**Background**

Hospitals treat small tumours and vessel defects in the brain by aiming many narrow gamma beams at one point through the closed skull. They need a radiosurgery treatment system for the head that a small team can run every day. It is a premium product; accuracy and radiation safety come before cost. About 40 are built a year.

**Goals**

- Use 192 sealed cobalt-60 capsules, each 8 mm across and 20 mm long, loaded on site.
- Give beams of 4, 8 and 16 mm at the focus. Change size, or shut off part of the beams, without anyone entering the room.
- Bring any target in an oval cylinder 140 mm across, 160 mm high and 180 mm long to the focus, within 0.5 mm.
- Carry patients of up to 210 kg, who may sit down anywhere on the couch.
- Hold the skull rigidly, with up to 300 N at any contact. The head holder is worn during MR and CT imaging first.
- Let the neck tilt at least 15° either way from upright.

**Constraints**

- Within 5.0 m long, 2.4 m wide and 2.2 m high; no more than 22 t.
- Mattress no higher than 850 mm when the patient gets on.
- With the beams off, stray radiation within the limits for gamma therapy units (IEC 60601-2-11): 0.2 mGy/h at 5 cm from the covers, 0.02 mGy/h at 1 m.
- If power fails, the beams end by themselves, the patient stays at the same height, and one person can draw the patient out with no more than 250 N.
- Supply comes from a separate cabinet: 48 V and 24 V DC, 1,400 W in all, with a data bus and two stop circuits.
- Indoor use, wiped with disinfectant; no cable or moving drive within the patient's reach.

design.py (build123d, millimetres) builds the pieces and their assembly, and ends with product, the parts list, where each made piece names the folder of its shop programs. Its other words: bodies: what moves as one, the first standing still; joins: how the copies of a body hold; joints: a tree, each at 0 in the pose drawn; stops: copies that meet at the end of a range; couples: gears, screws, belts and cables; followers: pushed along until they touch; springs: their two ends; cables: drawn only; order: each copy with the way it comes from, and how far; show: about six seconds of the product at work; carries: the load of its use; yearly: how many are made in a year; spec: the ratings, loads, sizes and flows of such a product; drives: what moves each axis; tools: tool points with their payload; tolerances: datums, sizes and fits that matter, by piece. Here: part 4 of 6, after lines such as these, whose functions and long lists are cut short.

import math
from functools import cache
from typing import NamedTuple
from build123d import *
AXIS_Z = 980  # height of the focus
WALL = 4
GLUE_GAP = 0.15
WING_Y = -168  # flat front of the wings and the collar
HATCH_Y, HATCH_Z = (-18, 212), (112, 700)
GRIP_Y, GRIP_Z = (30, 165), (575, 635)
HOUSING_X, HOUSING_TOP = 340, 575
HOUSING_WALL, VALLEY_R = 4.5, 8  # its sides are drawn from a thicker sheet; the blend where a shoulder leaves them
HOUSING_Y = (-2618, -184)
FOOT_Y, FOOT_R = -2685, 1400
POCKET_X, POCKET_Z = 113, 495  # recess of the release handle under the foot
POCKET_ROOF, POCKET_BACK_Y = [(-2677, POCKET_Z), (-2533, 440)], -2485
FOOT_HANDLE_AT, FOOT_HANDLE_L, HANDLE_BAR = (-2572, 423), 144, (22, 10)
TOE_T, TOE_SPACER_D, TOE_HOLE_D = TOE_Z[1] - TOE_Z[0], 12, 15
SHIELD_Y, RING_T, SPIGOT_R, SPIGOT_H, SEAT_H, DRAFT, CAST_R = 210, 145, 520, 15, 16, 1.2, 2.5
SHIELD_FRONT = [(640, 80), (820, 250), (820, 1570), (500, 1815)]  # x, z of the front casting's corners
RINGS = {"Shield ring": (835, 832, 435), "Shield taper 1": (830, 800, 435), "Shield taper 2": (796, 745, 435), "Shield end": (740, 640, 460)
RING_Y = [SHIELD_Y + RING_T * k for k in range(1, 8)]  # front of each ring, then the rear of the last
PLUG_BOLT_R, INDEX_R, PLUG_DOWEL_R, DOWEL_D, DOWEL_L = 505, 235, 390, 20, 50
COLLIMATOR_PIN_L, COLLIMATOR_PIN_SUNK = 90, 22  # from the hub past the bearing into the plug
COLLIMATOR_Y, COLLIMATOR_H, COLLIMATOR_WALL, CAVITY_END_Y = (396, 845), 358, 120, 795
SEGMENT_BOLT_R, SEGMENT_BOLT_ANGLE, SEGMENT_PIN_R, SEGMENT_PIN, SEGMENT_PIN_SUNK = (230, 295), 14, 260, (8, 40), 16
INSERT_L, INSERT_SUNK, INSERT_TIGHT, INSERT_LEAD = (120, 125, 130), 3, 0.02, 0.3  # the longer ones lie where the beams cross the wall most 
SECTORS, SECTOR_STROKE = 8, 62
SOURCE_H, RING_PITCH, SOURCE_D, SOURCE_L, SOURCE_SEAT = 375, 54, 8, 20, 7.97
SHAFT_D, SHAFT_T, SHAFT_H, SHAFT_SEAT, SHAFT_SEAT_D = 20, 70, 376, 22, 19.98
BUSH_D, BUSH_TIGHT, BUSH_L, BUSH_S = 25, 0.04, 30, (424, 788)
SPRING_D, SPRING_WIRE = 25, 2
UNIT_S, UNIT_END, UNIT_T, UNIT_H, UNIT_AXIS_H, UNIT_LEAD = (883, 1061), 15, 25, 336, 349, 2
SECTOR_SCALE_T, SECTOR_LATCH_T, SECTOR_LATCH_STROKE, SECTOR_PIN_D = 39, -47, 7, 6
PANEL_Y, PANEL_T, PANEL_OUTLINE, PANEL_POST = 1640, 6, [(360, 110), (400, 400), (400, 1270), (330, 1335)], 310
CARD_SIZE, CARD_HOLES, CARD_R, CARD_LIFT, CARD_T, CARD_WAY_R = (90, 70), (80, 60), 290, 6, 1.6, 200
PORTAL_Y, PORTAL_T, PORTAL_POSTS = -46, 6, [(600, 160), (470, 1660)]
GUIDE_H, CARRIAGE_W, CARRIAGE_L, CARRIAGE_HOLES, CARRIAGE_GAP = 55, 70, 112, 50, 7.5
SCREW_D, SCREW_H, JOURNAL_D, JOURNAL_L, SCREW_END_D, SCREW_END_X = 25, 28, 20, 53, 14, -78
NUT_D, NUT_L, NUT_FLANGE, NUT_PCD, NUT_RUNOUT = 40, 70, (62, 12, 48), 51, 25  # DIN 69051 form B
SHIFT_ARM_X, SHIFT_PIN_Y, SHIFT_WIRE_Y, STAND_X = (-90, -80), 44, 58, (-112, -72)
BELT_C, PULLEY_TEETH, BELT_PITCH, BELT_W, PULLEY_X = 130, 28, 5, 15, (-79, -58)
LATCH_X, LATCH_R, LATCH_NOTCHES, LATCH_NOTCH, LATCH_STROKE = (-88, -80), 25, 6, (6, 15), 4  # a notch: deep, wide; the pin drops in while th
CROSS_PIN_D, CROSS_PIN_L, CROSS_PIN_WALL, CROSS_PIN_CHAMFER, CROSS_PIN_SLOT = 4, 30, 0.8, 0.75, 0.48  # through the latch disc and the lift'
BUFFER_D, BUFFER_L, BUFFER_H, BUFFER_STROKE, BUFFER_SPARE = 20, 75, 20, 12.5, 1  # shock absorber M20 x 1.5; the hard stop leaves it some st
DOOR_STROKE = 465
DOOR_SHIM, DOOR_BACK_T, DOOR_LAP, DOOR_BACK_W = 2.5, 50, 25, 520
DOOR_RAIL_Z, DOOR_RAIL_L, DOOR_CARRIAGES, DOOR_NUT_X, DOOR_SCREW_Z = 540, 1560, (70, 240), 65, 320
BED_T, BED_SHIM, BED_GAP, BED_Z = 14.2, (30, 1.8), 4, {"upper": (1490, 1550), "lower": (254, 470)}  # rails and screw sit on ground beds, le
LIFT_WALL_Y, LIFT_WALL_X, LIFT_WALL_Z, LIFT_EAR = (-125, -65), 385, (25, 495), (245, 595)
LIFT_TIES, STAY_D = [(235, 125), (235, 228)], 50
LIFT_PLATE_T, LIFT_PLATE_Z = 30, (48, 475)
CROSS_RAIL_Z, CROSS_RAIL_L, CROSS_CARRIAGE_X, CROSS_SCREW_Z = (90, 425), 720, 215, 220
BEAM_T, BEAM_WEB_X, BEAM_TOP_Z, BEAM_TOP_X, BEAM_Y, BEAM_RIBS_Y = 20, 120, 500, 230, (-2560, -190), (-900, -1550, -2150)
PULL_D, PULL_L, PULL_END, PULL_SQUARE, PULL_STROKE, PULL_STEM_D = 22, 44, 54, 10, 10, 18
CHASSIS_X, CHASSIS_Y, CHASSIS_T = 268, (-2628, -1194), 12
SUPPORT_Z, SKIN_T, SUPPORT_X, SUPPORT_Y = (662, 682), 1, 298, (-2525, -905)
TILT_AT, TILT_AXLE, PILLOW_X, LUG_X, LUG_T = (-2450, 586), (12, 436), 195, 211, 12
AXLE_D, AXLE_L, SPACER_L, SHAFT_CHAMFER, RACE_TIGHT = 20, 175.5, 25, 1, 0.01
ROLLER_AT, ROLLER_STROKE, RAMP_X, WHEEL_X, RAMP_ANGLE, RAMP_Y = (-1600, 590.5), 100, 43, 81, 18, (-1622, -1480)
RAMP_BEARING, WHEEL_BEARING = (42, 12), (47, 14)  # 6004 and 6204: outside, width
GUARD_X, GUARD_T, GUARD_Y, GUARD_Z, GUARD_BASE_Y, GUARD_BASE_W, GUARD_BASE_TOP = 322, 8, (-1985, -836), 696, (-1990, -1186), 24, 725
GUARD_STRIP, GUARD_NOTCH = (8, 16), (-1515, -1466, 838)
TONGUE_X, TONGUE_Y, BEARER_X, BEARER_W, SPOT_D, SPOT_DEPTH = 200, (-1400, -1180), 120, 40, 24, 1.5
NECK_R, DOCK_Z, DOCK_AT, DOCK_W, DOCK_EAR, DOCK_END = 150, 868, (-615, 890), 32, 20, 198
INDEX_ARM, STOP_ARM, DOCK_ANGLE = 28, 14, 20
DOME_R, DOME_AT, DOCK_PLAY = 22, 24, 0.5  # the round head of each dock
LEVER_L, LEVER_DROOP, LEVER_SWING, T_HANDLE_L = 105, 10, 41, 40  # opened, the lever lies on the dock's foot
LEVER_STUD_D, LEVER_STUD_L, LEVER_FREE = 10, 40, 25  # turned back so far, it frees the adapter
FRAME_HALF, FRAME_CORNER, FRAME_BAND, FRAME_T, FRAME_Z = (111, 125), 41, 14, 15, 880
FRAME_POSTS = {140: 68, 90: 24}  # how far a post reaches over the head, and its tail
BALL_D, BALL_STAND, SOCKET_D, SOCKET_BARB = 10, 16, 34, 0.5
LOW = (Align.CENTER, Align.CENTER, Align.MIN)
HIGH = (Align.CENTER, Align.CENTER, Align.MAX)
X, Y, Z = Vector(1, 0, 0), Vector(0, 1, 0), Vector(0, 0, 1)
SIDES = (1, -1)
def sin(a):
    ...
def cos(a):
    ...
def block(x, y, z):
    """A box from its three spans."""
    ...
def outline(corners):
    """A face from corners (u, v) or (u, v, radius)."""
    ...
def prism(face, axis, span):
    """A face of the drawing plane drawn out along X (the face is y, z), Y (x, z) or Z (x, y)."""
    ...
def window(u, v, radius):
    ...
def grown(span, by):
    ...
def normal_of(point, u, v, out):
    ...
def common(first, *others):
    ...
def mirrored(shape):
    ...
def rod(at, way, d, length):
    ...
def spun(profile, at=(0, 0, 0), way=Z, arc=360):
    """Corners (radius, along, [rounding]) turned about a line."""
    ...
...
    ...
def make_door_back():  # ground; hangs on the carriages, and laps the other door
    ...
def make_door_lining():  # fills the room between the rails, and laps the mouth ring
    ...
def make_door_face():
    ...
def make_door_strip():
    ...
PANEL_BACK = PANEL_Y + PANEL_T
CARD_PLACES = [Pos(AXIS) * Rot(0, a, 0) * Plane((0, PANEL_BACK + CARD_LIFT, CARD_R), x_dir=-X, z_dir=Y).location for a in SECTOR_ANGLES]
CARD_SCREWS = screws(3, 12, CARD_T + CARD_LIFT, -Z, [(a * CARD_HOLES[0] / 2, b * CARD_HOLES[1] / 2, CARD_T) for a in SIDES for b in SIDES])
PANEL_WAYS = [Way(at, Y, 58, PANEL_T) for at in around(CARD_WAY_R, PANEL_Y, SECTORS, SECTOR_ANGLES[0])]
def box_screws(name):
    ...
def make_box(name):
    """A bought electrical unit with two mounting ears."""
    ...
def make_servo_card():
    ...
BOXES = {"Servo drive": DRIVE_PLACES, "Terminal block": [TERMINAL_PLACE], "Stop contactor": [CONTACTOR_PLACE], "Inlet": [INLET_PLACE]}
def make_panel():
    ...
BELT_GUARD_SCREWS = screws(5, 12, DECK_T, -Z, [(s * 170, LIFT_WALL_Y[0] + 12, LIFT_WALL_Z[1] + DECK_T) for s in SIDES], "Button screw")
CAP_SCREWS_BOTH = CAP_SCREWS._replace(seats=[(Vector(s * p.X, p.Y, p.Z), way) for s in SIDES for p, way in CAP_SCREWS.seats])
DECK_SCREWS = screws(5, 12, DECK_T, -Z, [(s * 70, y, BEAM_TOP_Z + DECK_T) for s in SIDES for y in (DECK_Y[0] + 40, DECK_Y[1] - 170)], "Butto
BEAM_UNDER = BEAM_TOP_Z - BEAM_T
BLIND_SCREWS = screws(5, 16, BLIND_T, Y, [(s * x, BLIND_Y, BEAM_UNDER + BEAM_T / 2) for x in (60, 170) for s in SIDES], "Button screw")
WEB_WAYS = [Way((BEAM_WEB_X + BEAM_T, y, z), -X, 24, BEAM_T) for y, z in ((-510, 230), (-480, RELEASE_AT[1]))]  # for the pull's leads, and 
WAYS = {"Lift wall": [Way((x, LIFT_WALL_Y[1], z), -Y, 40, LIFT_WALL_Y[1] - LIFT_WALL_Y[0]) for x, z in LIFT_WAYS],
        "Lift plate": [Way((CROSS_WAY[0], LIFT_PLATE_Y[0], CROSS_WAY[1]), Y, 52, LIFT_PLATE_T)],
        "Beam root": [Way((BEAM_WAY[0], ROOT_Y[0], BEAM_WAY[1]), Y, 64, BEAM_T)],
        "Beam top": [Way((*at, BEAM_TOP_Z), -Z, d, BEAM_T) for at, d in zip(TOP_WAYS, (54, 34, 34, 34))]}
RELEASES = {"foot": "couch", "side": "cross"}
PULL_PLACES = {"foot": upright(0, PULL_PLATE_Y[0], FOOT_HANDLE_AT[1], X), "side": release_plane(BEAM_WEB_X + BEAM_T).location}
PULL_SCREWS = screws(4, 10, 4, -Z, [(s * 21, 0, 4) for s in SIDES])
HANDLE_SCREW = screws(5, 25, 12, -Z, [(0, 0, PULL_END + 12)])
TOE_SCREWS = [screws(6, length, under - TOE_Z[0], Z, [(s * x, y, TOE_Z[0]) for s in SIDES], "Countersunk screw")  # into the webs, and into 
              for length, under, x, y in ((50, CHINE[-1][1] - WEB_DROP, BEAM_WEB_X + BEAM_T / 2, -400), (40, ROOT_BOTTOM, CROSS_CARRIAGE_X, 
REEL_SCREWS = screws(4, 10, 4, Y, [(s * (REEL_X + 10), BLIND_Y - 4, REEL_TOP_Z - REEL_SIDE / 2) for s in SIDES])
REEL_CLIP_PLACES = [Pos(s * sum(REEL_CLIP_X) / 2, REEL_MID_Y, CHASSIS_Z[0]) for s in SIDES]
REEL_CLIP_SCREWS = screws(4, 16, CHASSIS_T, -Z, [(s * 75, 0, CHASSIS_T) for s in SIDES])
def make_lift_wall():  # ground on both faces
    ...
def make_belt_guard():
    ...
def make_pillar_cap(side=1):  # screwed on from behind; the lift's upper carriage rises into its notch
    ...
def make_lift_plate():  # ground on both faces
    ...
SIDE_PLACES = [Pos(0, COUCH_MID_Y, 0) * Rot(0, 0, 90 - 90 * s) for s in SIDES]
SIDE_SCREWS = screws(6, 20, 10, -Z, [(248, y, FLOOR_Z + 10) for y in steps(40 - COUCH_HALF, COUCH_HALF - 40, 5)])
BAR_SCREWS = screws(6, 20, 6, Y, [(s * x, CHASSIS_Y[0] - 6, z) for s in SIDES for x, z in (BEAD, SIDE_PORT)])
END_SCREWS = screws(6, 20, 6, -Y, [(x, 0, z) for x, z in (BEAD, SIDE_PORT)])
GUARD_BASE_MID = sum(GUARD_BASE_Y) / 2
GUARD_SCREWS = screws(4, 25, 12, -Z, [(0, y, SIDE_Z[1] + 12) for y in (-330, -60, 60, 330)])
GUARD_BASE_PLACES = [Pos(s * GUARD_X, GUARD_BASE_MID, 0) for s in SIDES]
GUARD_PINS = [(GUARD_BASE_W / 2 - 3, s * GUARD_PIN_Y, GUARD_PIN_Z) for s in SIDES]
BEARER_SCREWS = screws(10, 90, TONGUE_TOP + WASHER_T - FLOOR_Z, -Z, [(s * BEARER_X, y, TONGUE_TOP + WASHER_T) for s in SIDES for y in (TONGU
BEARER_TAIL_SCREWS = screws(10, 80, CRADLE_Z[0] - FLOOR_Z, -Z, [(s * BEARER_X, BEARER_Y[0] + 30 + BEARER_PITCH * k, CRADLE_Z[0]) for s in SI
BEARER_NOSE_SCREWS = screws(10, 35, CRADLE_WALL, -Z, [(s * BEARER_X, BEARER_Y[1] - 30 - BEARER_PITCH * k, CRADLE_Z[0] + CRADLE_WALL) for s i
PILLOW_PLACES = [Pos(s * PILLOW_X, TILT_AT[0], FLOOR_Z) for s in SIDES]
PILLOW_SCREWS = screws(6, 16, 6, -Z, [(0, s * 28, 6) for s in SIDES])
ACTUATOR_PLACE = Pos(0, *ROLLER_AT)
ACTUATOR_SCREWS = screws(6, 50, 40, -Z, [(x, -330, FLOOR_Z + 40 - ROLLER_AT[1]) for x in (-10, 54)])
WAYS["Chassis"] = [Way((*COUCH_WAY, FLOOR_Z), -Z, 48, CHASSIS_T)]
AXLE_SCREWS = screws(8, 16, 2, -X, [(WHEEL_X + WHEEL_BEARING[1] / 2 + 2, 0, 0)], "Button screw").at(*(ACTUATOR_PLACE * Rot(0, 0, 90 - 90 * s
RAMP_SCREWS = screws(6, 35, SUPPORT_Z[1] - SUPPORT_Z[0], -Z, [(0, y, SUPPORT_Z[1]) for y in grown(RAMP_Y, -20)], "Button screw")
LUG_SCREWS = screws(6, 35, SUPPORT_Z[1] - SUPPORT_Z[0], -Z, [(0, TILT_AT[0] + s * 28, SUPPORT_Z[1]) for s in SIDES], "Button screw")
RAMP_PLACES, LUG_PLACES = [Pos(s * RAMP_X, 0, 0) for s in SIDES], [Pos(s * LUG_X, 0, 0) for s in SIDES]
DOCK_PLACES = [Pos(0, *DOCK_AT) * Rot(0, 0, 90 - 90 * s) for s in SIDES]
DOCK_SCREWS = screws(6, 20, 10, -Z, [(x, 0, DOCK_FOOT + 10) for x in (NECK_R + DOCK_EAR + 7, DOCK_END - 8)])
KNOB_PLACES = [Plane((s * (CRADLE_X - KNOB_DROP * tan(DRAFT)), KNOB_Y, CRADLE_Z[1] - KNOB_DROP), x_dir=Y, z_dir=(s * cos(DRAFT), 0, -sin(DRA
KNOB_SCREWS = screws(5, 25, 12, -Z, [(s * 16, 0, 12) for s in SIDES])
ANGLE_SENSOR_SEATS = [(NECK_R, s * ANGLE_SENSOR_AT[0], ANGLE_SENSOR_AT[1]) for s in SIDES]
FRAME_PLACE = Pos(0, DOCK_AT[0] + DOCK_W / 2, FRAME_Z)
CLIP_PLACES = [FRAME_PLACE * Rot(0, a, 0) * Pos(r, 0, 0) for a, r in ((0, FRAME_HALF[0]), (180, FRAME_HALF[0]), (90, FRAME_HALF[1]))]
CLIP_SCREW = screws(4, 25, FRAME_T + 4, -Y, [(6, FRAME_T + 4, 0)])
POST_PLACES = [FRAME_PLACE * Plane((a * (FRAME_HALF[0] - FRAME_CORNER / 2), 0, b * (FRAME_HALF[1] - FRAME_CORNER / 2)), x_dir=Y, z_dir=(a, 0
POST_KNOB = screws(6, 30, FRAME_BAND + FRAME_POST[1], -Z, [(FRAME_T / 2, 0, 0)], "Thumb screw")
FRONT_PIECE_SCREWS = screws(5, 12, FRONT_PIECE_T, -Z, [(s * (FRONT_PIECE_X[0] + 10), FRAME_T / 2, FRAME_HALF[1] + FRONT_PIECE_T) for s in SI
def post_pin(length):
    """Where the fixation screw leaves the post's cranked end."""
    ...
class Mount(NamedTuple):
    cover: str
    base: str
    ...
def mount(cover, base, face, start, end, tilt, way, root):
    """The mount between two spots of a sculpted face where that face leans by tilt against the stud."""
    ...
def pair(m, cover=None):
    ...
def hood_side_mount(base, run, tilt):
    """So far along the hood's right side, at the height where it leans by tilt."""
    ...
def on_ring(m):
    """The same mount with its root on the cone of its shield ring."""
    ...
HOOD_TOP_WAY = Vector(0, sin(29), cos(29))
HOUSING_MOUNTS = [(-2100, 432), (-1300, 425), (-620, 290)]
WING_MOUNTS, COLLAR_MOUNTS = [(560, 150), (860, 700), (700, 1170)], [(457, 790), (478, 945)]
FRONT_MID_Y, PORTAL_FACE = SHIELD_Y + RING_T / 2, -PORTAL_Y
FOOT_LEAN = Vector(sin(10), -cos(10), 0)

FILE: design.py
MOUNTS = [
    *(m for x, z in WING_MOUNTS for m in pair(Mount("Wing right", "Portal", Vector(x, WING_Y + WALL, z), -Y, -Y, PORTAL_FACE), "Wing left")),
    *(m for x, z in COLLAR_MOUNTS for m in pair(Mount("Collar", "Portal", Vector(x, WING_Y + WALL, z), -Y, -Y, PORTAL_FACE))),
    *(m for z in (1330, 1600) for m in pair(mount("Arch panel", "Portal", arch_front, (0, z), (600, z), 10, -Y, PORTAL_FACE))),
    *(m for z in (100, 1700) for m in pair(mount("Side panel right", "Shield front", flank, (FRONT_MID_Y, 865), (FRONT_MID_Y, z), 15, X, SHIELD_FRONT[1][0] - 1), "Side panel left")),
    *pair(mount("Side panel right", "Shield ring", flank, (200, AXIS_Z), (900, AXIS_Z), 15, X, RINGS["Shield ring"][1]), "Side panel left"),
    *pair(mount("Roof", "Shield front", dome, (0, FRONT_MID_Y), (600, FRONT_MID_Y), 10, Z, SHIELD_FRONT[-1][1] - 1)),
    mount("Roof", "Shield ring", dome, (0, 200), (0, 900), 10, Z, AXIS_Z + RINGS["Shield ring"][1]),
    *(m for z in (560, 1000) for m in pair(mount("Hood back", "Electronics panel", back, (0, z), (600, z), 10, Y, PANEL_BACK))),
    *(m for run in (130, 320) for m in pair(hood_side_mount("Base plate", run, -16), "Hood side left")),
    *(m for base, run in (("Shield taper 2", 80), ("Shield end", 230)) for m in pair(on_ring(hood_side_mount(base, run, 5)), "Hood side left")),
    *pair(on_ring(mount("Hood top", "Shield end", dome, (0, 1160), (500, 1160), 10, HOOD_TOP_WAY, 0))),
    on_ring(mount("Hood top", "Shield end", dome, (0, 1380), (0, 1100), 5, HOOD_TOP_WAY, 0)),
    *(m for y, z in HOUSING_MOUNTS for m in pair(Mount("Housing side right", "Beam web", Vector(HOUSING_X - HOUSING_WALL, y, z), X, X, BEAM_WEB_X + BEAM_T), "Housing side left")),
    *pair(Mount("Foot cap", "Beam top", Vector(0, FOOT_Y + FOOT_R, BEAM_TOP_Z - BEAM_T / 2) + FOOT_LEAN * (FOOT_R - WALL), FOOT_LEAN, -Y, -BEAM_Y[0]))]


def stud_holes(base):
    return [rod(m.ball(), -m.way, 12, m.length() + 3) for m in MOUNTS if m.base == base]


def make_ball_stud(length):
    with BuildPart() as stud:
        add(spun([(0, -length), (6, -length), (6, -16), (3.2, -13), (3.2, -3), (0, -3)]))
        Sphere(BALL_D / 2)
        with BuildSketch(Plane.XY.offset(1)):
            RegularPolygon(KEY[5] / 2, 6, major_radius=False)
        extrude(amount=BALL_D / 2, mode=Mode.SUBTRACT)
    return stud.part


def make_socket(tilt):
    """Four arms that close behind the ball, on a pad that leans by tilt."""
    r, top = BALL_D / 2 + 0.03, BALL_STAND + 6
    with BuildPart() as socket:
        add(spun([(BALL_D / 2 - SOCKET_BARB, -2.8), (r + 0.8, -5), (r + 1.8, -5), (r + 1.8, 8), (SOCKET_D / 2, 9), (SOCKET_D / 2, top), (0, top), (0, r), (2, r), (r, 2), (r, -1), (BALL_D / 2 - SOCKET_BARB, -2.3)]))
        with Locations((0, 0, -5)):
            Box(SOCKET_D, 1.2, 12.5, align=LOW, mode=Mode.SUBTRACT)
            Box(1.2, SOCKET_D, 12.5, align=LOW, mode=Mode.SUBTRACT)
        split(bisect_by=Plane((0, 0, BALL_STAND - 0.04), z_dir=(sin(tilt), 0, cos(tilt))), keep=Keep.BOTTOM)
    return socket.part


def make_portal():
    """The horseshoe before the doors that carries wings, arch and collar."""
    corners = both_ways([(520, 100, 20), (700, 100, 20), (900, 600, 100), (900, 1150, 100), (620, 1700, 40)])
    with BuildPart() as portal:
        add(prism(outline(corners), "Y", (PORTAL_Y, PORTAL_Y + PORTAL_T)))
        cut(rod((0, PORTAL_Y, AXIS_Z), Y, 2 * 466, PORTAL_T), prism(outline(both_ways([(500, 0), (500, 700, 30), (410, 830)])), "Y", (PORTAL_Y, 0)))
        cut(PORTAL_STUDS.clear(), stud_holes("Portal"))
        cut([prism(outline([(s * x, z, 30) for x, z in light]), "Y", (PORTAL_Y, 0)) for s in SIDES for light in (((600, 330), (700, 330), (800, 620), (800, 1080), (600, 1080)), ((540, 1260), (760, 1260), (600, 1570), (500, 1520)))])
    return portal.part


def make_grip_cup(side=1):  # glued behind the hatch's window
    floor = flank(sum(GRIP_Y) / 2, GRIP_Z[0])[0] - 36
    with BuildPart() as recess:
        add(common(prism(window(grown(GRIP_Y, 6), grown(GRIP_Z, 6), TRIM_R + 6), "X", (floor - 3, 1090)), side_hull(WALL)))
        cut(prism(GRIP_FACE, "X", (floor, 1100)))
    return handed(recess.part, side)


def make_release_cup():  # glued behind the slanted opening in the right side's chine
    with BuildPart() as cup:
        add(common(release_recess(5), beam_hull(HOUSING_WALL)))
        cut(release_recess(), rod(PULL_PLACES["side"].position, X, PULL_STEM_D + 4, 200))
    return cup.part


def foot_recess(wall):
    """The room of the foot's handle, grown by wall: its roof falls toward the back."""
    (mouth, knee), back_y = POCKET_ROOF, POCKET_BACK_Y + wall
    shift = wall * math.tan(math.atan2(mouth[1] - knee[1], knee[0] - mouth[0]) / 2)
    roof = outline([(-2720, mouth[1] + wall), (mouth[0] + shift, mouth[1] + wall), (knee[0] + shift, knee[1] + wall, 30 - wall), (back_y + 10, knee[1] + wall), (back_y + 10, 340), (-2720, 340)])
    return common(prism(roof, "X", (-200, 200)), prism(window(grown((-POCKET_X, POCKET_X), wall), (-2740, back_y), 5 + wall), "Z", (300, 520)))


def make_foot_cup():  # behind the foot cap's skin, and flush with the belly between the housing's sides
    seam_y = HOUSING_Y[0] - 2
    belly = common(beam_hull(0), block((0, 200), (seam_y, -2400), (300, 520)))
    with BuildPart() as recess:
        add([common(foot_hull(WALL), block((-200, 200), (-2720, seam_y), (300, 520))), belly, mirrored(belly)])
        add(foot_recess(WALL), mode=Mode.INTERSECT)
        cut(foot_recess(0), rod(PULL_PLACES["foot"].position, -Y, PULL_STEM_D + 4, 100))
    return recess.part


def make_release_handle(length, reach):
    """A red pull bar whose stem sits on the square rod of a cable pull that stands on z = 0."""
    with BuildPart() as handle:
        with BuildSketch(Plane.XY.offset(reach - HANDLE_BAR[1])):
            RectangleRounded(length, HANDLE_BAR[0], 3)
        extrude(amount=HANDLE_BAR[1])
        add(rod((0, 0, PULL_END - 5), Z, PULL_STEM_D, reach - PULL_END))
        with Locations((0, 0, PULL_END)):
            Box(PULL_SQUARE + 0.3, PULL_SQUARE + 0.3, 5, align=HIGH, mode=Mode.SUBTRACT)
        cut(HANDLE_SCREW.sleeved(reach))
    return handle.part


def hatch_catch(side, z, up):
    """A frame on the inside of the side panel at the hatch's upper or lower edge: z points inward, x into the opening."""
    y = sum(HATCH_Y) / 2
    normal = normal_of(flank, y, z, X)
    at, into = Vector(flank(y, z)) - normal * WALL, (Vector(flank(y, z - up)) - Vector(flank(y, z + up))).normalized()
    flip = lambda v: Vector(side * v.X, v.Y, v.Z)
    return Plane(flip(at), x_dir=flip(into - normal * into.dot(normal)), z_dir=flip(-normal)).location


CATCH_PLACES = {side: [hatch_catch(side, z, up) for z, up in zip(HATCH_Z, (-1, 1))] for side in SIDES}
CATCH_AT, STRIKER_T = 16, 1.6


def make_hatch_catch():  # the striker sits in a recess, which carries the hatch's weight; the magnet only keeps it there
    with BuildPart() as catch:
        add(prism(outline([(-20, GLUE_GAP), (-1, GLUE_GAP), (-1, 0.6), (CATCH_AT + 11, 0.6), (CATCH_AT + 11, 8), (-20, 8)]), "Y", (-11, 11)))
        cut(rod((CATCH_AT, 0, STRIKER_T + GLUE_GAP), Z, 12.05, 3), rod((CATCH_AT, 0, 0), Z, 16.6, STRIKER_T + GLUE_GAP))
    return catch.part


# ---------------------------------------------------------------- Where each copy stands, in the order of assembly
PLACES, BODIES, JOINS, SPRINGS = {}, {"frame": []}, [], []
JOINTS, STOPS, COUPLES, FOLLOWERS, DRIVES = [], [], [], [], []
HOME = Location()


def copies_of(name, places, body):
    """Names the next copies of a piece."""
    known, places = PLACES.setdefault(name, []), places if isinstance(places, list) else [places]
    names = [f"{name}-{len(known) + k + 1}" for k in range(len(places))]
    known += places
    BODIES.setdefault(body, []).extend(names)
    return names


def join(how, firsts, seconds):
    firsts, seconds = ([c] if isinstance(c, str) else c for c in (firsts, seconds))
    JOINS.extend([firsts[k % len(firsts)], seconds[k % len(seconds)], how] for k in range(max(len(firsts), len(seconds))))


class Bench:
    """What is put together in one place, step by step; its pieces move with body."""

    def __init__(self, body="frame"):
        self.steps, self.body = [], body

    def step(self, names, way, travel):
        self.steps.append({"put": names, "from": way, "travel": travel} if self.steps else {"put": names})
        return names

    def put(self, name, places=HOME, way=Z, travel=150, body=None):
        return self.step(copies_of(name, places, body or self.body), way, travel)

    def unit(self, way, travel, *parts):
        """The parts of one bought unit, each as name, places, body."""
        return self.step([copy for part in parts for copy in copies_of(*part)], way, travel)

    def screw(self, lot, body=None):
        ways = {}
        for at, way in lot.seats:
            ways.setdefault(tuple(round(-v, 6) for v in way), []).append(along(at, -way))
        return [copy for way, places in ways.items() for copy in self.put(f"{lot.kind} M{lot.d}x{lot.length}", places, way, lot.length + 10, body)]

    def sleeved(self, lot, body=None):
        """Screws through plastic, each in a compression sleeve."""
        for way in {tuple(round(v, 6) for v in way): way for _, way in lot.seats}.values():
            self.put(f"Sleeve M{lot.d}x{lot.grip}", [along(at, w) for at, w in lot.seats if w.dot(way) > 0.99], -way, lot.grip + 10, body)
        self.screw(lot, body)

    def line(self, plate, ways):
        """A grommet in each of a plate's cable holes."""
        for w in ways:
            join("press", self.put(f"Grommet {w.d}x{w.length}", along(w.at, w.way), -w.way, w.length + 10), plate)

    def nuts(self, studs, proud):
        """A nut on each stud, bearing so far from its end."""
        way = -studs.seats[0][1]
        return self.put(f"Nut M{studs.d}", [along(at - way * proud, way) for at, _ in studs.seats], way, proud + 10)

    def take(self, name, bench, way, travel):
        self.steps.append({"group": name, "steps": bench.steps})
        self.step(["@" + name], way, travel)

    def lead_in(self, name, bench, *path):
        """A group that comes in by several straight moves, listed from its place outward."""
        self.steps += [{"group": name, "steps": bench.steps}, {"put": ["@" + name], "path": path}]


def slide(name, on, at, axis, span, stops, **more):
    JOINTS.append({"name": name, "type": "slide", "on": on, "moves": name, "at": at, "axis": axis, "range": span, **more})
    STOPS.extend({"joint": name, "at": end, "between": pair} for end, pair in zip(span, stops))


def hinge(name, on, at, axis, **more):
    JOINTS.append({"name": name, "type": "hinge", "on": on, "moves": name, "at": at, "axis": axis, **more})


def fit_guides(bench, title, length, rails, carriages, body):
    """Two rails with their carriages."""
    way = turned(rails[0], X)
    bench.put(f"{title} rail", rails, turned(rails[0], Z))
    bench.screw(rail_screws(length).at(*rails))
    for carriage in sorted(carriages, key=lambda c: c.position.dot(way)):
        bench.put(f"{title} carriage", carriage, way, (length + CARRIAGE_L) / 2 + 10 - (carriage.position - rails[0].position).dot(way), body(carriage))


def fit_spindle(bench, title, spindle, *moved, **joint):
    """A ball screw with its supports, motor, stops, switches and scale; moved: the body of each nut."""
    base, rotor, place = bench.body, f"{title.lower()} screw", spindle.place
    x, up, ends = turned(place, X), turned(place, Z), [spindle, DOOR_LEFT][:len(moved)]
    aside, carriers, nuts = Bench(rotor), [], []
    screw, = aside.put(f"{title} screw", place)
    for end, body in zip(ends, moved):
        way, far = -turned(end.place, X), NUT_RUNOUT + end.start + 200
        carriers += aside.put("Nut carrier", end.nut(), way, far, body)
        nuts += aside.put(f"{title} nut", end.nut(), way, far, body)
        aside.screw(NUT_SCREWS.at(end.nut()), body)
    for kind, at, way in (("Fixed", place, -x), ("Floating", spindle.floating(), x)):
        join("press", screw, aside.unit(way, 120, (f"{kind} support", at, base), (f"{kind} race", at, rotor))[1])  # a light fit, held by the unit's lock nut or circlip
    drive, gear = Bench(base), f"{spindle.gear} to 1"
    drive.put("Motor bracket", spindle.motor())
    motor = drive.unit(-turned(spindle.motor(), X), 60, (f"Gear motor {gear}", spindle.motor(), base), (f"Gear shaft {gear}", spindle.motor(), "lift motor" if spindle is LIFT else rotor))
    drive.screw(MOTOR_SCREWS.at(spindle.motor()))
    if spindle is LIFT:
        pulleys = aside.put("Screw pulley", place, -x, 60) + drive.put("Motor pulley", place * Pos(0, BELT_C, 0), -x, 60, "lift motor")
        join("clamp", pulleys, [screw, motor[1]])
        disc, = aside.put("Latch disc", place, -x, 40)
        join("press", disc, screw)
        across = Plane(CROSS_PIN_AT + Y * (CROSS_PIN_L / 2), x_dir=X, z_dir=Y).location  # its slot lies in the line of the load
        join("press", aside.put("Cross pin", place * across, turned(place, Y), 50), [disc, screw])
    elif spindle is DOOR:
        join("clamp", aside.put("Ratchet clutch", place, -x, 60), [screw, motor[1]])
    else:
        shift = f"{moved[0]} coupling"
        *hubs, sleeve, stand = aside.unit(-x, 60, ("Screw hub", place, rotor), ("Motor hub", place, rotor), ("Shift sleeve", place, shift), ("Shift stand", place, base))
        join("clamp", hubs, [screw, motor[1]])
        slide(shift, base, point(place, (sum(SHIFT_ARM_X) / 2, SHIFT_PIN_Y, SCREW_H)), -x, [0, PULL_STROKE], [[sleeve, stand]] * 2)
    bench.take(rotor, aside, up, 150)
    bench.screw(FIXED_SCREWS.at(place))
    bench.screw(FLOATING_SCREWS.at(spindle.floating()))
    if moved[0] in RELEASES.values():
        bench.screw(STAND_SCREWS.at(place))
    bench.take(f"{title.lower()} drive", drive, *((up, 150) if spindle is LIFT else (-x, 60)))
    bench.screw(BRACKET_SCREWS.at(spindle.motor()))
    hinge(rotor, base, point(place, (0, 0, SCREW_H)), x)
    if spindle is LIFT:
        hinge("lift motor", base, point(spindle.motor(), (0, 0, SCREW_H)), x)
        bench.steps.append({"put": copies_of("Belt", place, base), "in_place": "threaded"})
        COUPLES.append({"follows": "lift motor", "drive": rotor, "between": pulleys[::-1], "belt": "Belt-1"})
    for end, body, carrier, nut in zip(ends, moved, carriers, nuts):
        posts = bench.put("Stop post", end.posts(), up)
        bench.screw(POST_SCREW.at(*end.posts()))
        sense = -1 if end.start == end.stroke or end is CROSS else 1
        span = sorted(sense * (run - end.start) for run in (0, end.stroke))
        slide(body, base, point(end.nut(), (CARRIER_MID, 0, SCREW_H)), turned(end.place, X) * sense, span, [[carrier, post] for post in posts[::sense]], **joint)
        if end is spindle:
            COUPLES.append({"follows": rotor, "drive": body, "ratio": -sense * 360 / spindle.lead, "between": [screw, nut], "unit": True})
            DRIVES.append({"joint": body, "by": motor, "rated": spindle.force(), "peak": spindle.force(2), "speed": spindle.speed(), "brake": spindle is LIFT})  # the lift's brake is its latch pin
        else:
            COUPLES.append({"follows": body, "drive": rotor, "ratio": spindle.lead / 360, "between": [nut, screw], "unit": True})
    bench.put("Limit switch", spindle.switches(), up)
    bench.screw(SWITCH_SCREW.at(*spindle.switches()))
    if spindle is not DOOR:
        bench.unit(up, 100, (f"{title} scale", spindle.scale(), base), (f"{title} scale head", spindle.head(), moved[0]))
        bench.screw(scale_screws(spindle.stroke).at(spindle.scale()))


def fit_buffers(bench, title, buffers, striker):
    """The block stands at the near end, and has pushed that rod in; each rod's own spring sends it out again."""
    free = BUFFER_STROKE - BUFFER_SPARE
    for k, (place, out) in enumerate(zip(buffers.ends(), (0, free))):
        name = f"{title} buffer {k + 1}"
        parts = bench.unit(turned(place, Z), 60, ("Buffer", place, bench.body), ("Buffer rod", place * Pos(out, 0, 0), name))
        bench.screw(BUFFER_SCREWS.at(place))
        slide(name, bench.body, point(place, (BUFFER_NOSE, 0, BUFFER_H)), turned(place, X), [-BUFFER_SPARE - out, free - out], [parts] * 2)
        FOLLOWERS.append({"joint": name, "between": [parts[1], striker], "toward": 1})


def fit_shield(bench):
    shield = Bench()
    shield.put("Shield front")
    shield.put("Screen", HOME, Y)
    shield.screw(SCREEN_SCREWS)
    for k in range(3):
        shield.put("Shield ring", Pos(0, RING_T * k, 0), Y)
    for name in list(RINGS)[1:]:
        shield.put(name, HOME, Y)
    shield.screw(TIE_RODS)
    shield.nuts(TIE_RODS, TIE_RODS.seats[0][0].Y - RING_Y[-1])
    bench.put("Base plate")
    bench.put("Levelling foot", [Pos(p) for p in FEET_AT], -Z, 80)
    bench.put("Harness clamp", CLAMP_PLACES, Z, 50)
    bench.screw(CLAMP_SCREW.at(*CLAMP_PLACES))
    bench.take("shield", shield, Z, 100)


def fit_source_unit(bench):
    core, head = Bench(), Bench()
    plugs = core.put("Plug 1")
    for k, pins in enumerate(PLUG_DOWELS):
        join("press", core.put("Index pin", [along(at - Y * (DOWEL_L / 2), Y) for at in pins], Y, DOWEL_L), plugs[-1])
        plugs = plugs + core.put(f"Plug {k + 2}", HOME, Y)
    for k, place in enumerate(SECTOR_PLACES):
        s, body = turned(place, X), f"sector {k + 1}"
        for start, plug, way in zip(BUSH_S, plugs[::2], (-s, s)):
            join("press", core.put("Graphite bush", [place * along((start, t * SHAFT_T, SHAFT_H), X) for t in SIDES], way, 50), plug)
        loaded = Bench(body)
        sector = loaded.put("Sector", place)
        join("press", loaded.put("Sector shaft", [place * Pos(0, t * SHAFT_T, SHAFT_H) for t in SIDES], s, 40), sector)
        for seat in SOURCE_PLACES:
            join("press", loaded.put("Source", place * seat, turned(place * seat, Z), 40), sector)
        core.take(body, loaded, -s, 600)
    for k, place in enumerate(SEGMENT_PLACES):
        lined = Bench()
        segment = lined.put("Collimator segment", place)
        for c in SEGMENT_CHANNELS:
            join("press", lined.put(f"Collimator insert {c.beam} x {c.length()}", place * c.insert(), turned(place, c.way), c.length() + 20), segment)
        head.steps.append({"group": f"segment {k + 1}", "steps": lined.steps})
    head.steps.append({"put": ["@" + step["group"] for step in head.steps]})  # they stand side by side in the jig that aims them at the focus
    collimator = head.put("Collimator hub", HOME, Y, 20)
    head.screw(SEGMENT_SCREWS.at(*SEGMENT_PLACES))
    join("press", head.put("Segment pin", [along(point(place, at) - Y * SEGMENT_PIN_SUNK, Y) for place in SEGMENT_PLACES for at in SEGMENT_PINS], Y, 80), collimator)
    head.steps += [{"put": [share], "in_place": "poured"} for share in copies_of("Collimator fill", SEGMENT_PLACES, "frame")]
    head.put("Collimator lid", HOME, -Y, 30)
    head.screw(LID_SCREWS.at(*SEGMENT_PLACES))
    head.put("Collision sensor", along((0, CAVITY_END_Y, AXIS_Z), Y), -Y, 430)
    head.unit(Y, 50, ("Collimator bearing inner", HOME, "frame"), ("Collimator bearing outer", HOME, "frame"))
    head.screw(RACE_SCREWS)
    join("press", head.put("Collimator pin", [along(at - Y * COLLIMATOR_PIN_SUNK, Y) for at in INDEX_PINS], Y, DOWEL_L), collimator)
    core.take("collimator", head, -Y, 500)
    core.screw(PLUG_SCREWS)
    core.nuts(PLUG_SCREWS, PLUG_SCREWS.seats[0][0].Y - FLANGE_Y)
    bench.take("source unit", core, Y, 900)
    bench.screw(FLANGE_SCREWS)
    bench.put("Bobbin", [along(at, -way) for at, way in BOBBIN_STUDS.seats], -Y, 30)
    bench.put("Liner", LINER_PLACE, -Y, 550)
    bench.screw(LINER_SCREWS)


def fit_latch(bench, title, name, place, lot, at, way, stroke):
    """A locking solenoid; at and way: its pin in its own frame."""
    parts = bench.unit(turned(place, Z), 50, (f"{title} solenoid", place, "frame"), (f"{title} latch pin", place, name))
    bench.screw(lot.at(place))
    slide(name, "frame", point(place, at), turned(place, way), [0, stroke], [parts] * 2, holds_by=parts)  # its coil holds it back and its spring out


def fit_sector_drive(bench, k):
    place, body, rotor = SECTOR_PLACES[k], f"sector {k + 1}", f"sector {k + 1} screw"
    s, h, aside, yoke = turned(place, X), turned(place, Z), Bench(), Bench(body)
    aside.put("Sector bracket", place)
    rail, slider, screw = aside.unit(h, 50, ("Guide unit", place, "frame"), ("Guide unit block", place, body), ("Guide unit screw", place, rotor))
    aside.screw(UNIT_SCREWS.at(place))
    motor = aside.unit(s, 30, ("Sector motor", place, "frame"), ("Sector motor shaft", place, rotor))
    join("clamp", screw, motor[1])
    aside.screw(SECTOR_MOTOR_SCREWS.at(place))
    aside.unit(h, 50, ("Sector scale", place, "frame"), ("Sector scale head", place, body))
    aside.screw(SECTOR_SCALE_SCREWS.at(place))
    fit_latch(aside, "Sector", f"{body} latch", place * SECTOR_LATCH, SOLENOID_SCREWS, (0, 0, 8), Z, SECTOR_LATCH_STROKE)
    aside.put("Optical sensor", place * SECTOR_SENSOR, h, 50)
    aside.screw(SENSOR_SCREW.at(place * SECTOR_SENSOR))
    bench.take(f"sector drive {k + 1}", aside, s, 350)
    bench.screw(FOOT_SCREWS.at(place))
    for t in SIDES:
        ends = [point(place, (at, t * SHAFT_T, SHAFT_H)) for at in SPRING_S]
        SPRINGS.append({"copy": bench.put("Return spring", along(ends[0], s), s, 200)[0], "from": ["frame", ends[0]], "to": [body, ends[1]]})
    bench.put("Yoke", place, h, 60, body)
    for lot in (SHAFT_SCREWS, YOKE_SCREWS, READER_SCREWS):
        bench.screw(lot.at(place), body)
    middle = point(place, (YOKE_MID, 0, UNIT_AXIS_H))
    slide(body, "frame", middle, -s, [0, SECTOR_STROKE], [[slider, rail]] * 2)
    hinge(rotor, "frame", middle, s)
    COUPLES.append({"follows": rotor, "drive": body, "ratio": 360 / UNIT_LEAD, "between": [screw, slider], "unit": True})
    DRIVES.append({"joint": body, "by": motor, "rated": 280, "peak": 420, "speed": 50})  # 0.1 N m at 1.9 A on a lead of 2; the card gives 2.9 A at most


def fit_posts(bench, studs, tube, start, way):
    """Studs in the shield, and a distance tube on each."""
    bench.screw(studs)
    bench.put(tube, [along((at.X, start, at.Z), way) for at, _ in studs.seats], way, studs.length)


def fit_electronics(bench):
    panel = Bench()
    panel.line(panel.put("Electronics panel"), PANEL_WAYS)
    for name, places in BOXES.items():
        panel.put(name, places, -Y, 100)
        panel.screw(box_screws(name).at(*places))
    panel.put("Card spacer", [along(at + way * CARD_T, way) for at, way in CARD_SCREWS.at(*CARD_PLACES).seats], Y, 20)
    panel.put("Servo card", CARD_PLACES, Y, 30)
    panel.screw(CARD_SCREWS.at(*CARD_PLACES))
    fit_posts(bench, PANEL_STUDS, "Panel tube", FLANGE_Y, Y)
    bench.take("electronics", panel, Y, 120)
    bench.nuts(PANEL_STUDS, PANEL_STUDS.seats[0][0].Y - PANEL_BACK)


def fit_doors(bench):
    names = {1: "door right", -1: "door left"}
    bench.put("Mouth ring", HOME, -Y)
    bench.screw(MOUTH_SCREWS)
    bench.put("Bed shim", [along(at + way * BED_T, way) for at, way in BED_SCREWS.seats], -Y, 30)
    for which in BED_Z:
        bench.put(f"Door bed {which}", HOME, -Y, 40)
    bench.screw(BED_SCREWS)
    fit_guides(bench, "Door", DOOR_RAIL_L, DOOR_RAILS, DOOR_CARRIAGE_AT[1] + DOOR_CARRIAGE_AT[-1], lambda c: names[1 if c.position.X > DOOR_LAP else -1])
    fit_spindle(bench, "Door", DOOR, *names.values())
    fit_buffers(bench, "door", DOOR_BUFFERS, "Buffer block-1")
    for side, spindle in ((1, DOOR), (-1, DOOR_LEFT))[::-1]:
        door, place = Bench(names[side]), DOOR_PLACES[side]
        door.put("Door", place)
        for name, layer, y in (("Door back", DOOR_BACK_PLACES[side], DOOR_Y[1]), ("Door lining", place, DOOR_BACK_Y[1])):
            door.put("Door shim", [along((at.X, y, at.Z), Y) for at, _ in DOOR_SCREWS.at(place).seats], Y, 20)
            door.put(name, layer, Y)
        door.screw(DOOR_SCREWS.at(place))
        for name, lot in (("Door face", FACE_SCREWS), ("Door strip", STRIP_SCREWS)):
            door.put(name, place, -Y, 20)
            door.screw(lot.at(place))
        bench.take(names[side], door, X * side, 900)
        bench.screw(carriage_screws(60, DOOR_BACK_T).at(*DOOR_CARRIAGE_AT[side]), names[side])
        bench.screw(carrier_screws(60, DOOR_BACK_T).at(spindle.nut()), names[side])
    bench.put("Buffer block", DOOR_BUFFERS.block, Z, 100, names[1])
    bench.screw(buffer_block_screws(60, DOOR_BACK_T).at(DOOR_BUFFERS.block), names[1])
    fit_posts(bench, PORTAL_STUDS, "Portal tube", SHIELD_Y, -Y)
    bench.put("Portal", HOME, -Y)
    bench.nuts(PORTAL_STUDS, PORTAL_Y - PORTAL_STUDS.seats[0][0].Y)

def fit_lift(bench):
    fit_posts(bench, STAY_RODS, "Stay tube", SHIELD_Y, -Y)
    wall = Bench()
    wall.line(wall.put("Lift wall"), WAYS["Lift wall"])
    fit_guides(wall, "Lift", LIFT_RAIL_L, LIFT_RAILS, LIFT_CARRIAGES, lambda c: "lift")
    for hand in HANDS.values():
        wall.put(f"Pillar cap {hand}", HOME, -Y, 50)
    wall.screw(CAP_SCREWS_BOTH)
    bench.take("lift wall", wall, -Y, 150)
    bench.screw(WALL_SCREWS)
    bench.nuts(STAY_RODS, LIFT_WALL_Y[0] - STAY_RODS.seats[0][0].Y)
    fit_spindle(bench, "Lift", LIFT, "lift")
    fit_latch(bench, "Lift", "lift latch", LIFT_LATCH, LATCH_SCREWS, (0, 0, SCREW_H), Y, LATCH_STROKE)
    bench.put("Optical sensor", LIFT_SENSOR, -Y)
    bench.screw(SENSOR_SCREW.at(LIFT_SENSOR))
    bench.put("Belt guard", HOME, -Y, 90)
    bench.screw(BELT_GUARD_SCREWS)


def fit_cross_slide(bench):
    bench.body = "lift"
    bench.line(bench.put("Lift plate", HOME, -Y), WAYS["Lift plate"])
    for lot in (carriage_screws(40, LIFT_PLATE_T, "Button screw").at(*LIFT_CARRIAGES), carrier_screws(40, LIFT_PLATE_T, "Button screw").at(LIFT.nut()), head_screws(35, LIFT_PLATE_T).at(LIFT.head())):
        bench.screw(lot)
    fit_guides(bench, "Cross", CROSS_RAIL_L, CROSS_RAILS, CROSS_CARRIAGES, lambda c: "cross")
    fit_spindle(bench, "Cross", CROSS, "cross")


def fit_beam(bench):
    beam, bench.body = Bench("cross"), "cross"
    top = beam.put("Beam top")
    ribs = beam.put("Beam rib", [Pos(0, y, BEAM_UNDER) for y in BEAM_RIBS_Y], -Z)
    webs = beam.put("Beam web", [Pos(x, 0, 0) for x in (BEAM_WEB_X, -BEAM_WEB_X - BEAM_T)], -Z, 450)
    root = beam.put("Beam root", HOME, -Z, 450)
    join("weld", top, ribs + webs + root + beam.put("Pull plate", HOME, -Z))
    for web in webs:
        join("weld", web, ribs + root)
    for plate, ways in ((top, WAYS["Beam top"]), (root, WAYS["Beam root"]), (webs[0], WEB_WAYS)):
        beam.line(plate, ways)
    bench.take("beam", beam, -Y, 300)
    for lot in (carriage_screws(30, BEAM_T).at(*CROSS_CARRIAGES), carrier_screws(30, BEAM_T).at(CROSS.nut()), head_screws(25, BEAM_T).at(CROSS.head())):
        bench.screw(lot)
    fit_guides(bench, "Couch", COUCH_RAIL_L, COUCH_RAILS, COUCH_CARRIAGES, lambda c: "couch")
    fit_spindle(bench, "Couch", COUCH, "couch", after={"door right": DOOR_STROKE, "lift": AXIS_Z - FRAME_Z})
    fit_buffers(bench, "couch", COUCH_BUFFERS, "Buffer block-2")
    bench.put("Deck")
    bench.screw(DECK_SCREWS)
    bench.put("Foot blind", HOME, -Y, 30)
    bench.screw(BLIND_SCREWS)
    bench.unit(-Y, 60, ("Reel", HOME, "cross"), ("Reel clip", REEL_CLIP_PLACES, "couch"))
    bench.screw(REEL_SCREWS)
    for where, place in PULL_PLACES.items():
        way, name = turned(place, Z), f"{where} release"
        parts = bench.unit(way, 60, ("Pull switch", place, "cross"), ("Pull switch rod", place, name))
        bench.screw(PULL_SCREWS.at(place))
        slide(name, "cross", point(place, (0, 0, PULL_L)), way, [0, PULL_STROKE], [parts] * 2, holds_by=parts)
        COUPLES.append({"follows": f"{RELEASES[where]} coupling", "drive": name, "ratio": 1, "cable": True})


def fit_couch(bench):
    chassis, bench.body = Bench("couch"), "couch"
    chassis.line(chassis.put("Chassis"), WAYS["Chassis"])
    chassis.put("Buffer block", COUCH_BUFFERS.block, -Z, 60)
    chassis.screw(buffer_block_screws(25, CHASSIS_T).at(COUCH_BUFFERS.block))
    bench.take("chassis", chassis, Z, 150)
    bench.screw(REEL_CLIP_SCREWS.at(*REEL_CLIP_PLACES))
    for lot in (carriage_screws(20, CHASSIS_T).at(*COUCH_CARRIAGES), carrier_screws(25, CHASSIS_T).at(COUCH.nut()), head_screws(20, CHASSIS_T).at(COUCH.head())):
        bench.screw(lot)
    bench.put("Side rail", SIDE_PLACES)
    bench.screw(SIDE_SCREWS.at(*SIDE_PLACES))
    bench.put("Foot bar", HOME, -Y)
    bench.sleeved(BAR_SCREWS)
    end = Pos(0, CHASSIS_Y[1] + END_SCREWS.grip, 0)
    for side, hand in HANDS.items():
        bench.put(f"Rail cap {hand}", end, Y, 30)
        bench.sleeved(END_SCREWS._replace(seats=[(Vector(side * p.X, p.Y, p.Z), way) for p, way in END_SCREWS.seats]).at(end))
    bench.put("Bearer", [Pos(s * BEARER_X, 0, 0) for s in SIDES])
    bench.screw(BEARER_TAIL_SCREWS)
    bench.put("Head support", HOME, Z, 400)
    bench.put("Washer M10", [along(at, way) for at, way in BEARER_SCREWS.seats], Z, 20)
    bench.screw(BEARER_SCREWS)
    bench.screw(BEARER_NOSE_SCREWS)
    for place, side in zip(KNOB_PLACES, SIDES):
        bench.put("Arm block", place, X * side, 40)
    bench.sleeved(KNOB_SCREWS.at(*KNOB_PLACES))


def fit_mattress(bench):
    roller, pivot, board = Bench("roller"), Bench("mattress"), Bench("mattress")
    ram, case = roller.unit(Z, 0, ("Actuator rod", ACTUATOR_PLACE, "roller"), ("Actuator", ACTUATOR_PLACE, "couch"))
    roller.put("Roller axle", along((-AXLE_L / 2, *ROLLER_AT), X), X, 180)
    ramp, wheel = RAMP_BEARING[1] / 2, WHEEL_BEARING[1] / 2
    for name, x in (("Axle spacer", RAMP_X - ramp - SPACER_L), ("Ramp bearing", RAMP_X - ramp), ("Axle spacer", RAMP_X + ramp), ("Wheel bearing", WHEEL_X - wheel), ("Axle washer", WHEEL_X + wheel)):
        for s in SIDES:
            roller.put(name, along((s * x, *ROLLER_AT), X * s), X * s, 80)
    roller.screw(AXLE_SCREWS)
    bench.take("mattress drive", roller, Z, 150)
    bench.screw(ACTUATOR_SCREWS.at(ACTUATOR_PLACE))
    shaft = pivot.put("Tilt axle", along((-TILT_AXLE[1] / 2, *TILT_AT), X))
    for s, pillow, lug in zip(SIDES, PILLOW_PLACES, LUG_PLACES):
        join("press", pivot.unit(X * s, 50, ("Pillow block", pillow, "couch"), ("Pillow block race", pillow, "mattress"))[1], shaft)
        join("press", pivot.put("Lug", lug, X * s, 30), shaft)
    bench.take("mattress pivot", pivot, Z, 150)
    bench.screw(PILLOW_SCREWS.at(*PILLOW_PLACES))
    core = board.put("Support core", Pos(0, 0, SUPPORT_Z[0] + SKIN_T))
    skins = [board.put("Support skin", Pos(0, 0, z), way, 20)[0] for z, way in ((SUPPORT_Z[0], -Z), (SUPPORT_Z[1] - SKIN_T, Z))]
    join("glue", skins, core)
    board.put("Ramp", RAMP_PLACES, -Z)
    board.screw(RAMP_SCREWS.at(*RAMP_PLACES))
    bench.take("mattress support", board, Z, 300)
    bench.screw(LUG_SCREWS.at(*LUG_PLACES), "mattress")
    for name, borders in (("Mattress", {"Mattress border": -Y, "Mattress head border": Y}), ("Shoulder pad", {"Shoulder pad border": Z})):
        pad = Bench("mattress")
        foam = pad.put(name)
        sewn = [pad.put(border, HOME, way, 900)[0] for border, way in borders.items()]
        cloth = pad.put(f"{name} top")
        join("sew", cloth, sewn)
        join("glue", foam, cloth + sewn)
        bench.take(name.lower(), pad, Z, 300)
        join("rests", foam, skins[1])
    slide("roller", "couch", (0, *ROLLER_AT), Y, [0, ROLLER_STROKE], [[ram, case]] * 2)
    hinge("mattress", "couch", (0, *TILT_AT), X, range=[0, 2.2])
    DRIVES.append({"joint": "roller", "by": [case, ram], "rated": 1500, "peak": 2000, "speed": 6, "brake": True})


def fit_guards(bench):
    for (s, hand), seat in zip(HANDS.items(), GUARD_BASE_PLACES):
        base, = bench.put("Guard base", seat)
        bench.screw(GUARD_SCREWS.at(seat))
        join("press", bench.put("Guard pin", [seat * along(at, -X) for at in GUARD_PINS], X * s, 25), base)
        pane, place = Bench(f"guard {hand}"), Pos(s * GUARD_X, 0, 0)
        guard, = pane.put("Guard", place)
        join("glue", guard, pane.put("Guard strip", Pos(s * (GUARD_X + (GUARD_T + GUARD_STRIP[0]) / 2), (GUARD_Y[0] + GUARD_BASE_Y[1]) / 2, GUARD_BASE_TOP), X * s, 40))
        join("glue", guard, [pane.put(name, place, Z, 200)[0] for name in ("Handle post", "Handle")])
        bench.take(pane.body, pane, Z, 250)
        slide(pane.body, "couch", (s * GUARD_X, GUARD_BASE_MID, GUARD_Z), Z, [0, GUARD_BASE_TOP - GUARD_Z + 10], [[guard, base]], comes_out=True)


def fit_head_frame(bench):
    ring, (y, z) = Bench("head frame"), DOCK_AT
    ring.put("Frame ring", FRAME_PLACE)
    ring.put("Front piece", FRAME_PLACE, Z, 30)
    ring.screw(FRONT_PIECE_SCREWS.at(FRAME_PLACE))
    for place, length in zip(POST_PLACES, [n for n in FRAME_POSTS for _ in SIDES]):
        for name in (f"Frame post {length}", "Post nut"):
            ring.put(name, place, -turned(place, Z), 20)
        ring.screw(POST_KNOB.at(place))
        ring.put("Fixation screw", place * Pos(post_pin(length)), turned(place, Z), 40)
    docks = bench.put("Clamp dock", DOCK_PLACES[0]) + bench.put("Dock", DOCK_PLACES[1])
    bench.screw(DOCK_SCREWS.at(*DOCK_PLACES))
    adapter, = bench.put("Frame adapter", DOCK_PLACES[0], Z, 200, "head frame")
    for s, dock in zip(SIDES, docks):
        join("press", bench.put("Pivot pin", along((s * (NECK_R + DOCK_EAR), y, z), -X * s), X * s, 40), dock)
    stop, = bench.put("Stop pin", along((NECK_R + DOCK_EAR, y, z + STOP_ARM), -X), X, 30)
    join("press", stop, docks[0])
    join("glue", bench.put("Angle sensor", [DOCK_PLACES[1] * along(at, X) for at in ANGLE_SENSOR_SEATS], -X, 30), docks[1])
    seat = Plane((-NECK_R, y, z + INDEX_ARM), x_dir=Y, z_dir=-X).location
    clamp = Plane((NECK_R, y, z + INDEX_ARM), x_dir=(0, -cos(LEVER_DROOP), -sin(LEVER_DROOP)), z_dir=X).location
    bench.put("Clamp shim", clamp * Pos(0, 0, -DOCK_PLAY), Z, 60, "head frame")
    washer, = bench.put("Washer M10", clamp * Pos(0, 0, DOCK_EAR), X, 20, "head frame")
    lever, = bench.put("Clamp lever", clamp, X, LEVER_STUD_L + 10, "clamp lever")
    latch = bench.unit(-X, 40, ("Index plunger", seat, "couch"), ("Index plunger pin", seat, "latch"))
    bench.take("head frame", ring, Y, 110)
    bench.put("Frame clip", CLIP_PLACES, Y, 180, "head frame")
    bench.screw(CLIP_SCREW.at(*CLIP_PLACES), "head frame")
    slide("latch", "couch", seat.position, -X, [0, 6], [latch] * 2, holds_by=latch)
    hinge("head frame", "couch", (0, y, z), X, range=[-DOCK_ANGLE, DOCK_ANGLE], after={"latch": 6, "clamp lever": -LEVER_FREE}, holds_by=[latch[1], adapter])
    STOPS.extend({"joint": "head frame", "at": s * DOCK_ANGLE, "between": [adapter, stop]} for s in SIDES)
    JOINTS.append({"name": "clamp lever", "type": "screw", "on": "head frame", "moves": "clamp lever", "at": clamp.position, "axis": -X, "pitch": PITCH[LEVER_STUD_D], "range": [-LEVER_SWING, 0], "holds_by": [lever, washer]})
    STOPS.extend({"joint": "clamp lever", "at": at, "between": [lever, other]} for at, other in ((0, washer), (-LEVER_SWING, docks[0])))


def cover_on(bench, name):
    """A cover with its sockets, aside, and their ball studs on the machine."""
    cover, way = Bench(bench.body), next(m.way for m in MOUNTS if m.cover == name)
    skin = cover.put(name)
    for m in (m for m in MOUNTS if m.cover == name):
        socket = cover.put(f"Socket {m.tilt()}", m.socket(), -way, 40)
        join("glue", socket, skin)
        join("snap", socket, bench.put(f"Ball stud {m.length()}", along(m.ball(), way), way, 60))
    return cover, skin, way


def fit_unit_covers(bench):
    bench.body = "frame"
    for name in ("Hood side right", "Hood side left", "Hood top", "Hood back"):
        hood, _, way = cover_on(bench, name)
        bench.take(name.lower(), hood, way, 700)
    bench.take("roof", cover_on(bench, "Roof")[0], Z, 300)
    for side, hand in HANDS.items():
        panel, skin, way = cover_on(bench, f"Side panel {hand}")
        hatch, magnets = Bench(), []
        lid = hatch.put(f"Hatch {hand}")
        join("glue", hatch.put(f"Grip cup {hand}", HOME, -way, 50), lid)
        for place in CATCH_PLACES[side]:
            inward = turned(place, Z)
            catch = panel.put("Hatch catch", place, inward, 30)
            magnets += panel.put("Magnet", place * Pos(CATCH_AT, 0, GLUE_GAP + STRIKER_T), -inward, 20)
            striker = hatch.put("Striker", place * Pos(CATCH_AT, 0, GLUE_GAP), inward, 20)
            join("glue", catch + catch + striker, skin + magnets[-1:] + lid)
            join("magnet", striker, magnets[-1])
        bench.take(f"side {hand}", panel, way, 450)
        bench.take(f"hatch {hand}", hatch, way, 150)
    bench.lead_in("collar", cover_on(bench, "Collar")[0], -Y * 11, Z * 15, -Y * 160, Z * 500)
    for side, hand in HANDS.items():
        bench.lead_in(f"wing {hand}", cover_on(bench, f"Wing {hand}")[0], -Y * 25, X * side * 700)
    bench.take("arch panel", cover_on(bench, "Arch panel")[0], -Y, 280)


def fit_couch_covers(bench):
    bench.body = "cross"
    for hand in HANDS.values():
        housing, skin, way = cover_on(bench, f"Housing side {hand}")
        if hand == "right":
            join("glue", housing.put("Release cup", HOME, -way, 60), skin)
        bench.take(f"housing {hand}", housing, way, 550)
    for lot in TOE_SCREWS:
        bench.put(f"Toe spacer {lot.grip - TOE_T}", [along(at + way * TOE_T, way) for at, way in lot.seats], -Z, 50)
    guard = bench.put("Toe guard", HOME, -Z, 60)
    for lot in TOE_SCREWS:
        bench.screw(lot)
    join("glue", bench.put("Safety edge", HOME, -Z, 60), guard)
    foot, skin, way = cover_on(bench, "Foot cap")
    join("glue", foot.put("Foot cup", HOME, -way, 120), skin)
    bench.take("foot", foot, way, 220)
    for (where, place), name in zip(PULL_PLACES.items(), ("Foot handle", "Release handle")):
        bench.put(name, place, turned(place, Z), 260, f"{where} release")
        bench.sleeved(HANDLE_SCREW.at(place), f"{where} release")


HANDS = {1: "right", -1: "left"}
MACHINE = Bench()
fit_shield(MACHINE)
fit_source_unit(MACHINE)
for k in range(SECTORS):
    fit_sector_drive(MACHINE, k)
fit_electronics(MACHINE)
fit_doors(MACHINE)
fit_lift(MACHINE)
fit_cross_slide(MACHINE)
fit_beam(MACHINE)
fit_couch(MACHINE)
fit_mattress(MACHINE)
fit_guards(MACHINE)
fit_head_frame(MACHINE)
fit_unit_covers(MACHINE)
fit_couch_covers(MACHINE)


def copies(name, piece):
    return [place * piece for place in PLACES[name]]


if __name__ == "__main__":
    assembly = Compound(children=[
        *copies("Base plate", make_base_plate()),  # Base plate
        *copies("Levelling foot", make_levelling_foot()),  # Levelling foot
        *copies("Shield front", make_shield_front()),  # Shield front
        *copies("Shield ring", make_shield_ring("Shield ring")),  # Shield ring
        *copies("Shield taper 1", make_shield_ring("Shield taper 1")),  # Shield taper 1
        *copies("Shield taper 2", make_shield_ring("Shield taper 2")),  # Shield taper 2
        *copies("Shield end", make_shield_ring("Shield end")),  # Shield end
        *copies("Screen", make_screen()),  # Screen
        *copies("Plug 1", make_plug(0)),  # Plug 1
        *copies("Plug 2", make_plug(1)),  # Plug 2
        *copies("Plug 3", make_plug(2)),  # Plug 3
        *copies("Collimator hub", make_collimator_hub()),  # Collimator hub
        *copies("Collimator segment", make_collimator_segment()),  # Collimator segment
        *copies("Segment pin", make_dowel(*SEGMENT_PIN)),  # Segment pin
        *copies("Collimator insert 4 x 120", make_collimator_insert(4, INSERT_L[0])),  # Collimator insert 4 x 120
        *copies("Collimator insert 4 x 125", make_collimator_insert(4, INSERT_L[1])),  # Collimator insert 4 x 125
        *copies("Collimator insert 4 x 130", make_collimator_insert(4, INSERT_L[2])),  # Collimator insert 4 x 130
        *copies("Collimator insert 8 x 120", make_collimator_insert(8, INSERT_L[0])),  # Collimator insert 8 x 120
        *copies("Collimator insert 8 x 130", make_collimator_insert(8, INSERT_L[2])),  # Collimator insert 8 x 130
        *copies("Collimator insert 16 x 120", make_collimator_insert(16, INSERT_L[0])),  # Collimator insert 16 x 120
        *copies("Collimator insert 16 x 125", make_collimator_insert(16, INSERT_L[1])),  # Collimator insert 16 x 125
        *copies("Collimator insert 16 x 130", make_collimator_insert(16, INSERT_L[2])),  # Collimator insert 16 x 130
        *copies("Collimator fill", make_collimator_fill()),  # Collimator fill
        *copies("Collimator lid", make_collimator_lid()),  # Collimator lid
        *copies("Collimator bearing inner", make_bearing_ring(True)),  # Collimator bearing inner
        *copies("Collimator bearing outer", make_bearing_ring(False)),  # Collimator bearing outer
        *copies("Index pin", make_dowel(DOWEL_D, DOWEL_L)),  # Index pin
        *copies("Collimator pin", make_dowel(DOWEL_D, COLLIMATOR_PIN_L)),  # Collimator pin
        *copies("Collision sensor", make_collision_sensor()),  # Collision sensor
        *copies("Bobbin", make_bobbin()),  # Bobbin
        *copies("Harness clamp", make_harness_clamp()),  # Harness clamp
        *copies("Liner", make_liner()),  # Liner
        *copies("Sector", make_sector()),  # Sector
        *copies("Source", make_dowel(SOURCE_D, SOURCE_L, 0.5)),  # Source
        *copies("Sector shaft", make_sector_shaft()),  # Sector shaft
        *copies("Graphite bush", make_dowel(BUSH_D + BUSH_TIGHT, BUSH_L, 0.5, SHAFT_D + 0.1)),  # Graphite bush
        *copies("Return spring", make_sleeve(SPRING_D, SPRING_D - 2 * SPRING_WIRE, SPRING_S[1] - SPRING_S[0])),  # Return spring
        *copies("Yoke", make_yoke()),  # Yoke
        *copies("Sector bracket", make_sector_bracket()),  # Sector bracket
        *copies("Guide unit", make_unit_rail()),  # Guide unit
        *copies("Guide unit block", make_unit_block()),  # Guide unit block
        *copies("Guide unit screw", make_unit_screw()),  # Guide unit screw
        *copies("Sector motor", make_sector_motor()),  # Sector motor
        *copies("Sector motor shaft", make_sector_motor_shaft()),  # Sector motor shaft
        *copies("Sector scale", make_sector_scale()),  # Sector scale
        *copies("Sector scale head", make_sector_reader()),  # Sector scale head
        *copies("Sector solenoid", make_sector_solenoid()),  # Sector solenoid
        *copies("Sector latch pin", make_sector_latch_pin()),  # Sector latch pin
        *copies("Optical sensor", make_optical_sensor()),  # Optical sensor
        *copies("Electronics panel", make_panel()),  # Electronics panel
        *copies("Panel tube", make_sleeve(25, 15, PANEL_Y - FLANGE_Y)),  # Panel tube
        *copies("Servo card", make_servo_card()),  # Servo card
        *copies("Card spacer", make_sleeve(6, 3.2, CARD_LIFT)),  # Card spacer
        *copies("Servo drive", make_box("Servo drive")),  # Servo drive
        *copies("Terminal block", make_box("Terminal block")),  # Terminal block
        *copies("Stop contactor", make_box("Stop contactor")),  # Stop contactor
        *copies("Inlet", make_box("Inlet")),  # Inlet
        *copies("Mouth ring", make_mouth_ring()),  # Mouth ring
        *copies("Bed shim", make_sleeve(BED_SHIM[0], CLEARANCE[BED_SCREWS.d], BED_SHIM[1])),  # Bed shim
        *copies("Door bed upper", make_door_bed("upper")),  # Door bed upper
        *copies("Door bed lower", make_door_bed("lower")),  # Door bed lower
        *copies("Door", make_door()),  # Door
        *copies("Door back", make_door_back()),  # Door back
        *copies("Door lining", make_door_lining()),  # Door lining
        *copies("Door shim", make_sleeve(24, 13, DOOR_SHIM)),  # Door shim
        *copies("Door face", make_door_face()),  # Door face
        *copies("Door strip", make_door_strip()),  # Door strip
        *copies("Portal", make_portal()),  # Portal
        *copies("Portal tube", make_sleeve(25, 15, SHIELD_Y - PORTAL_Y - PORTAL_T)),  # Portal tube
        *copies("Lift wall", make_lift_wall()),  # Lift wall
        *copies("Stay tube", make_sleeve(STAY_D, STAY_D - 20, SHIELD_Y - LIFT_WALL_Y[1])),  # Stay tube
        *copies("Pillar cap right", make_pillar_cap(1)),  # Pillar cap right
        *copies("Pillar cap left", make_pillar_cap(-1)),  # Pillar cap left
        *copies("Lift plate", make_lift_plate()),  # Lift plate
        *copies("Lift solenoid", make_lift_solenoid()),  # Lift solenoid
        *copies("Lift latch pin", make_lift_latch_pin()),  # Lift latch pin
        *copies("Belt guard", make_belt_guard()),  # Belt guard
        *copies("Latch disc", make_latch_disc()),  # Latch disc
        *copies("Cross pin", make_cross_pin()),  # Cross pin
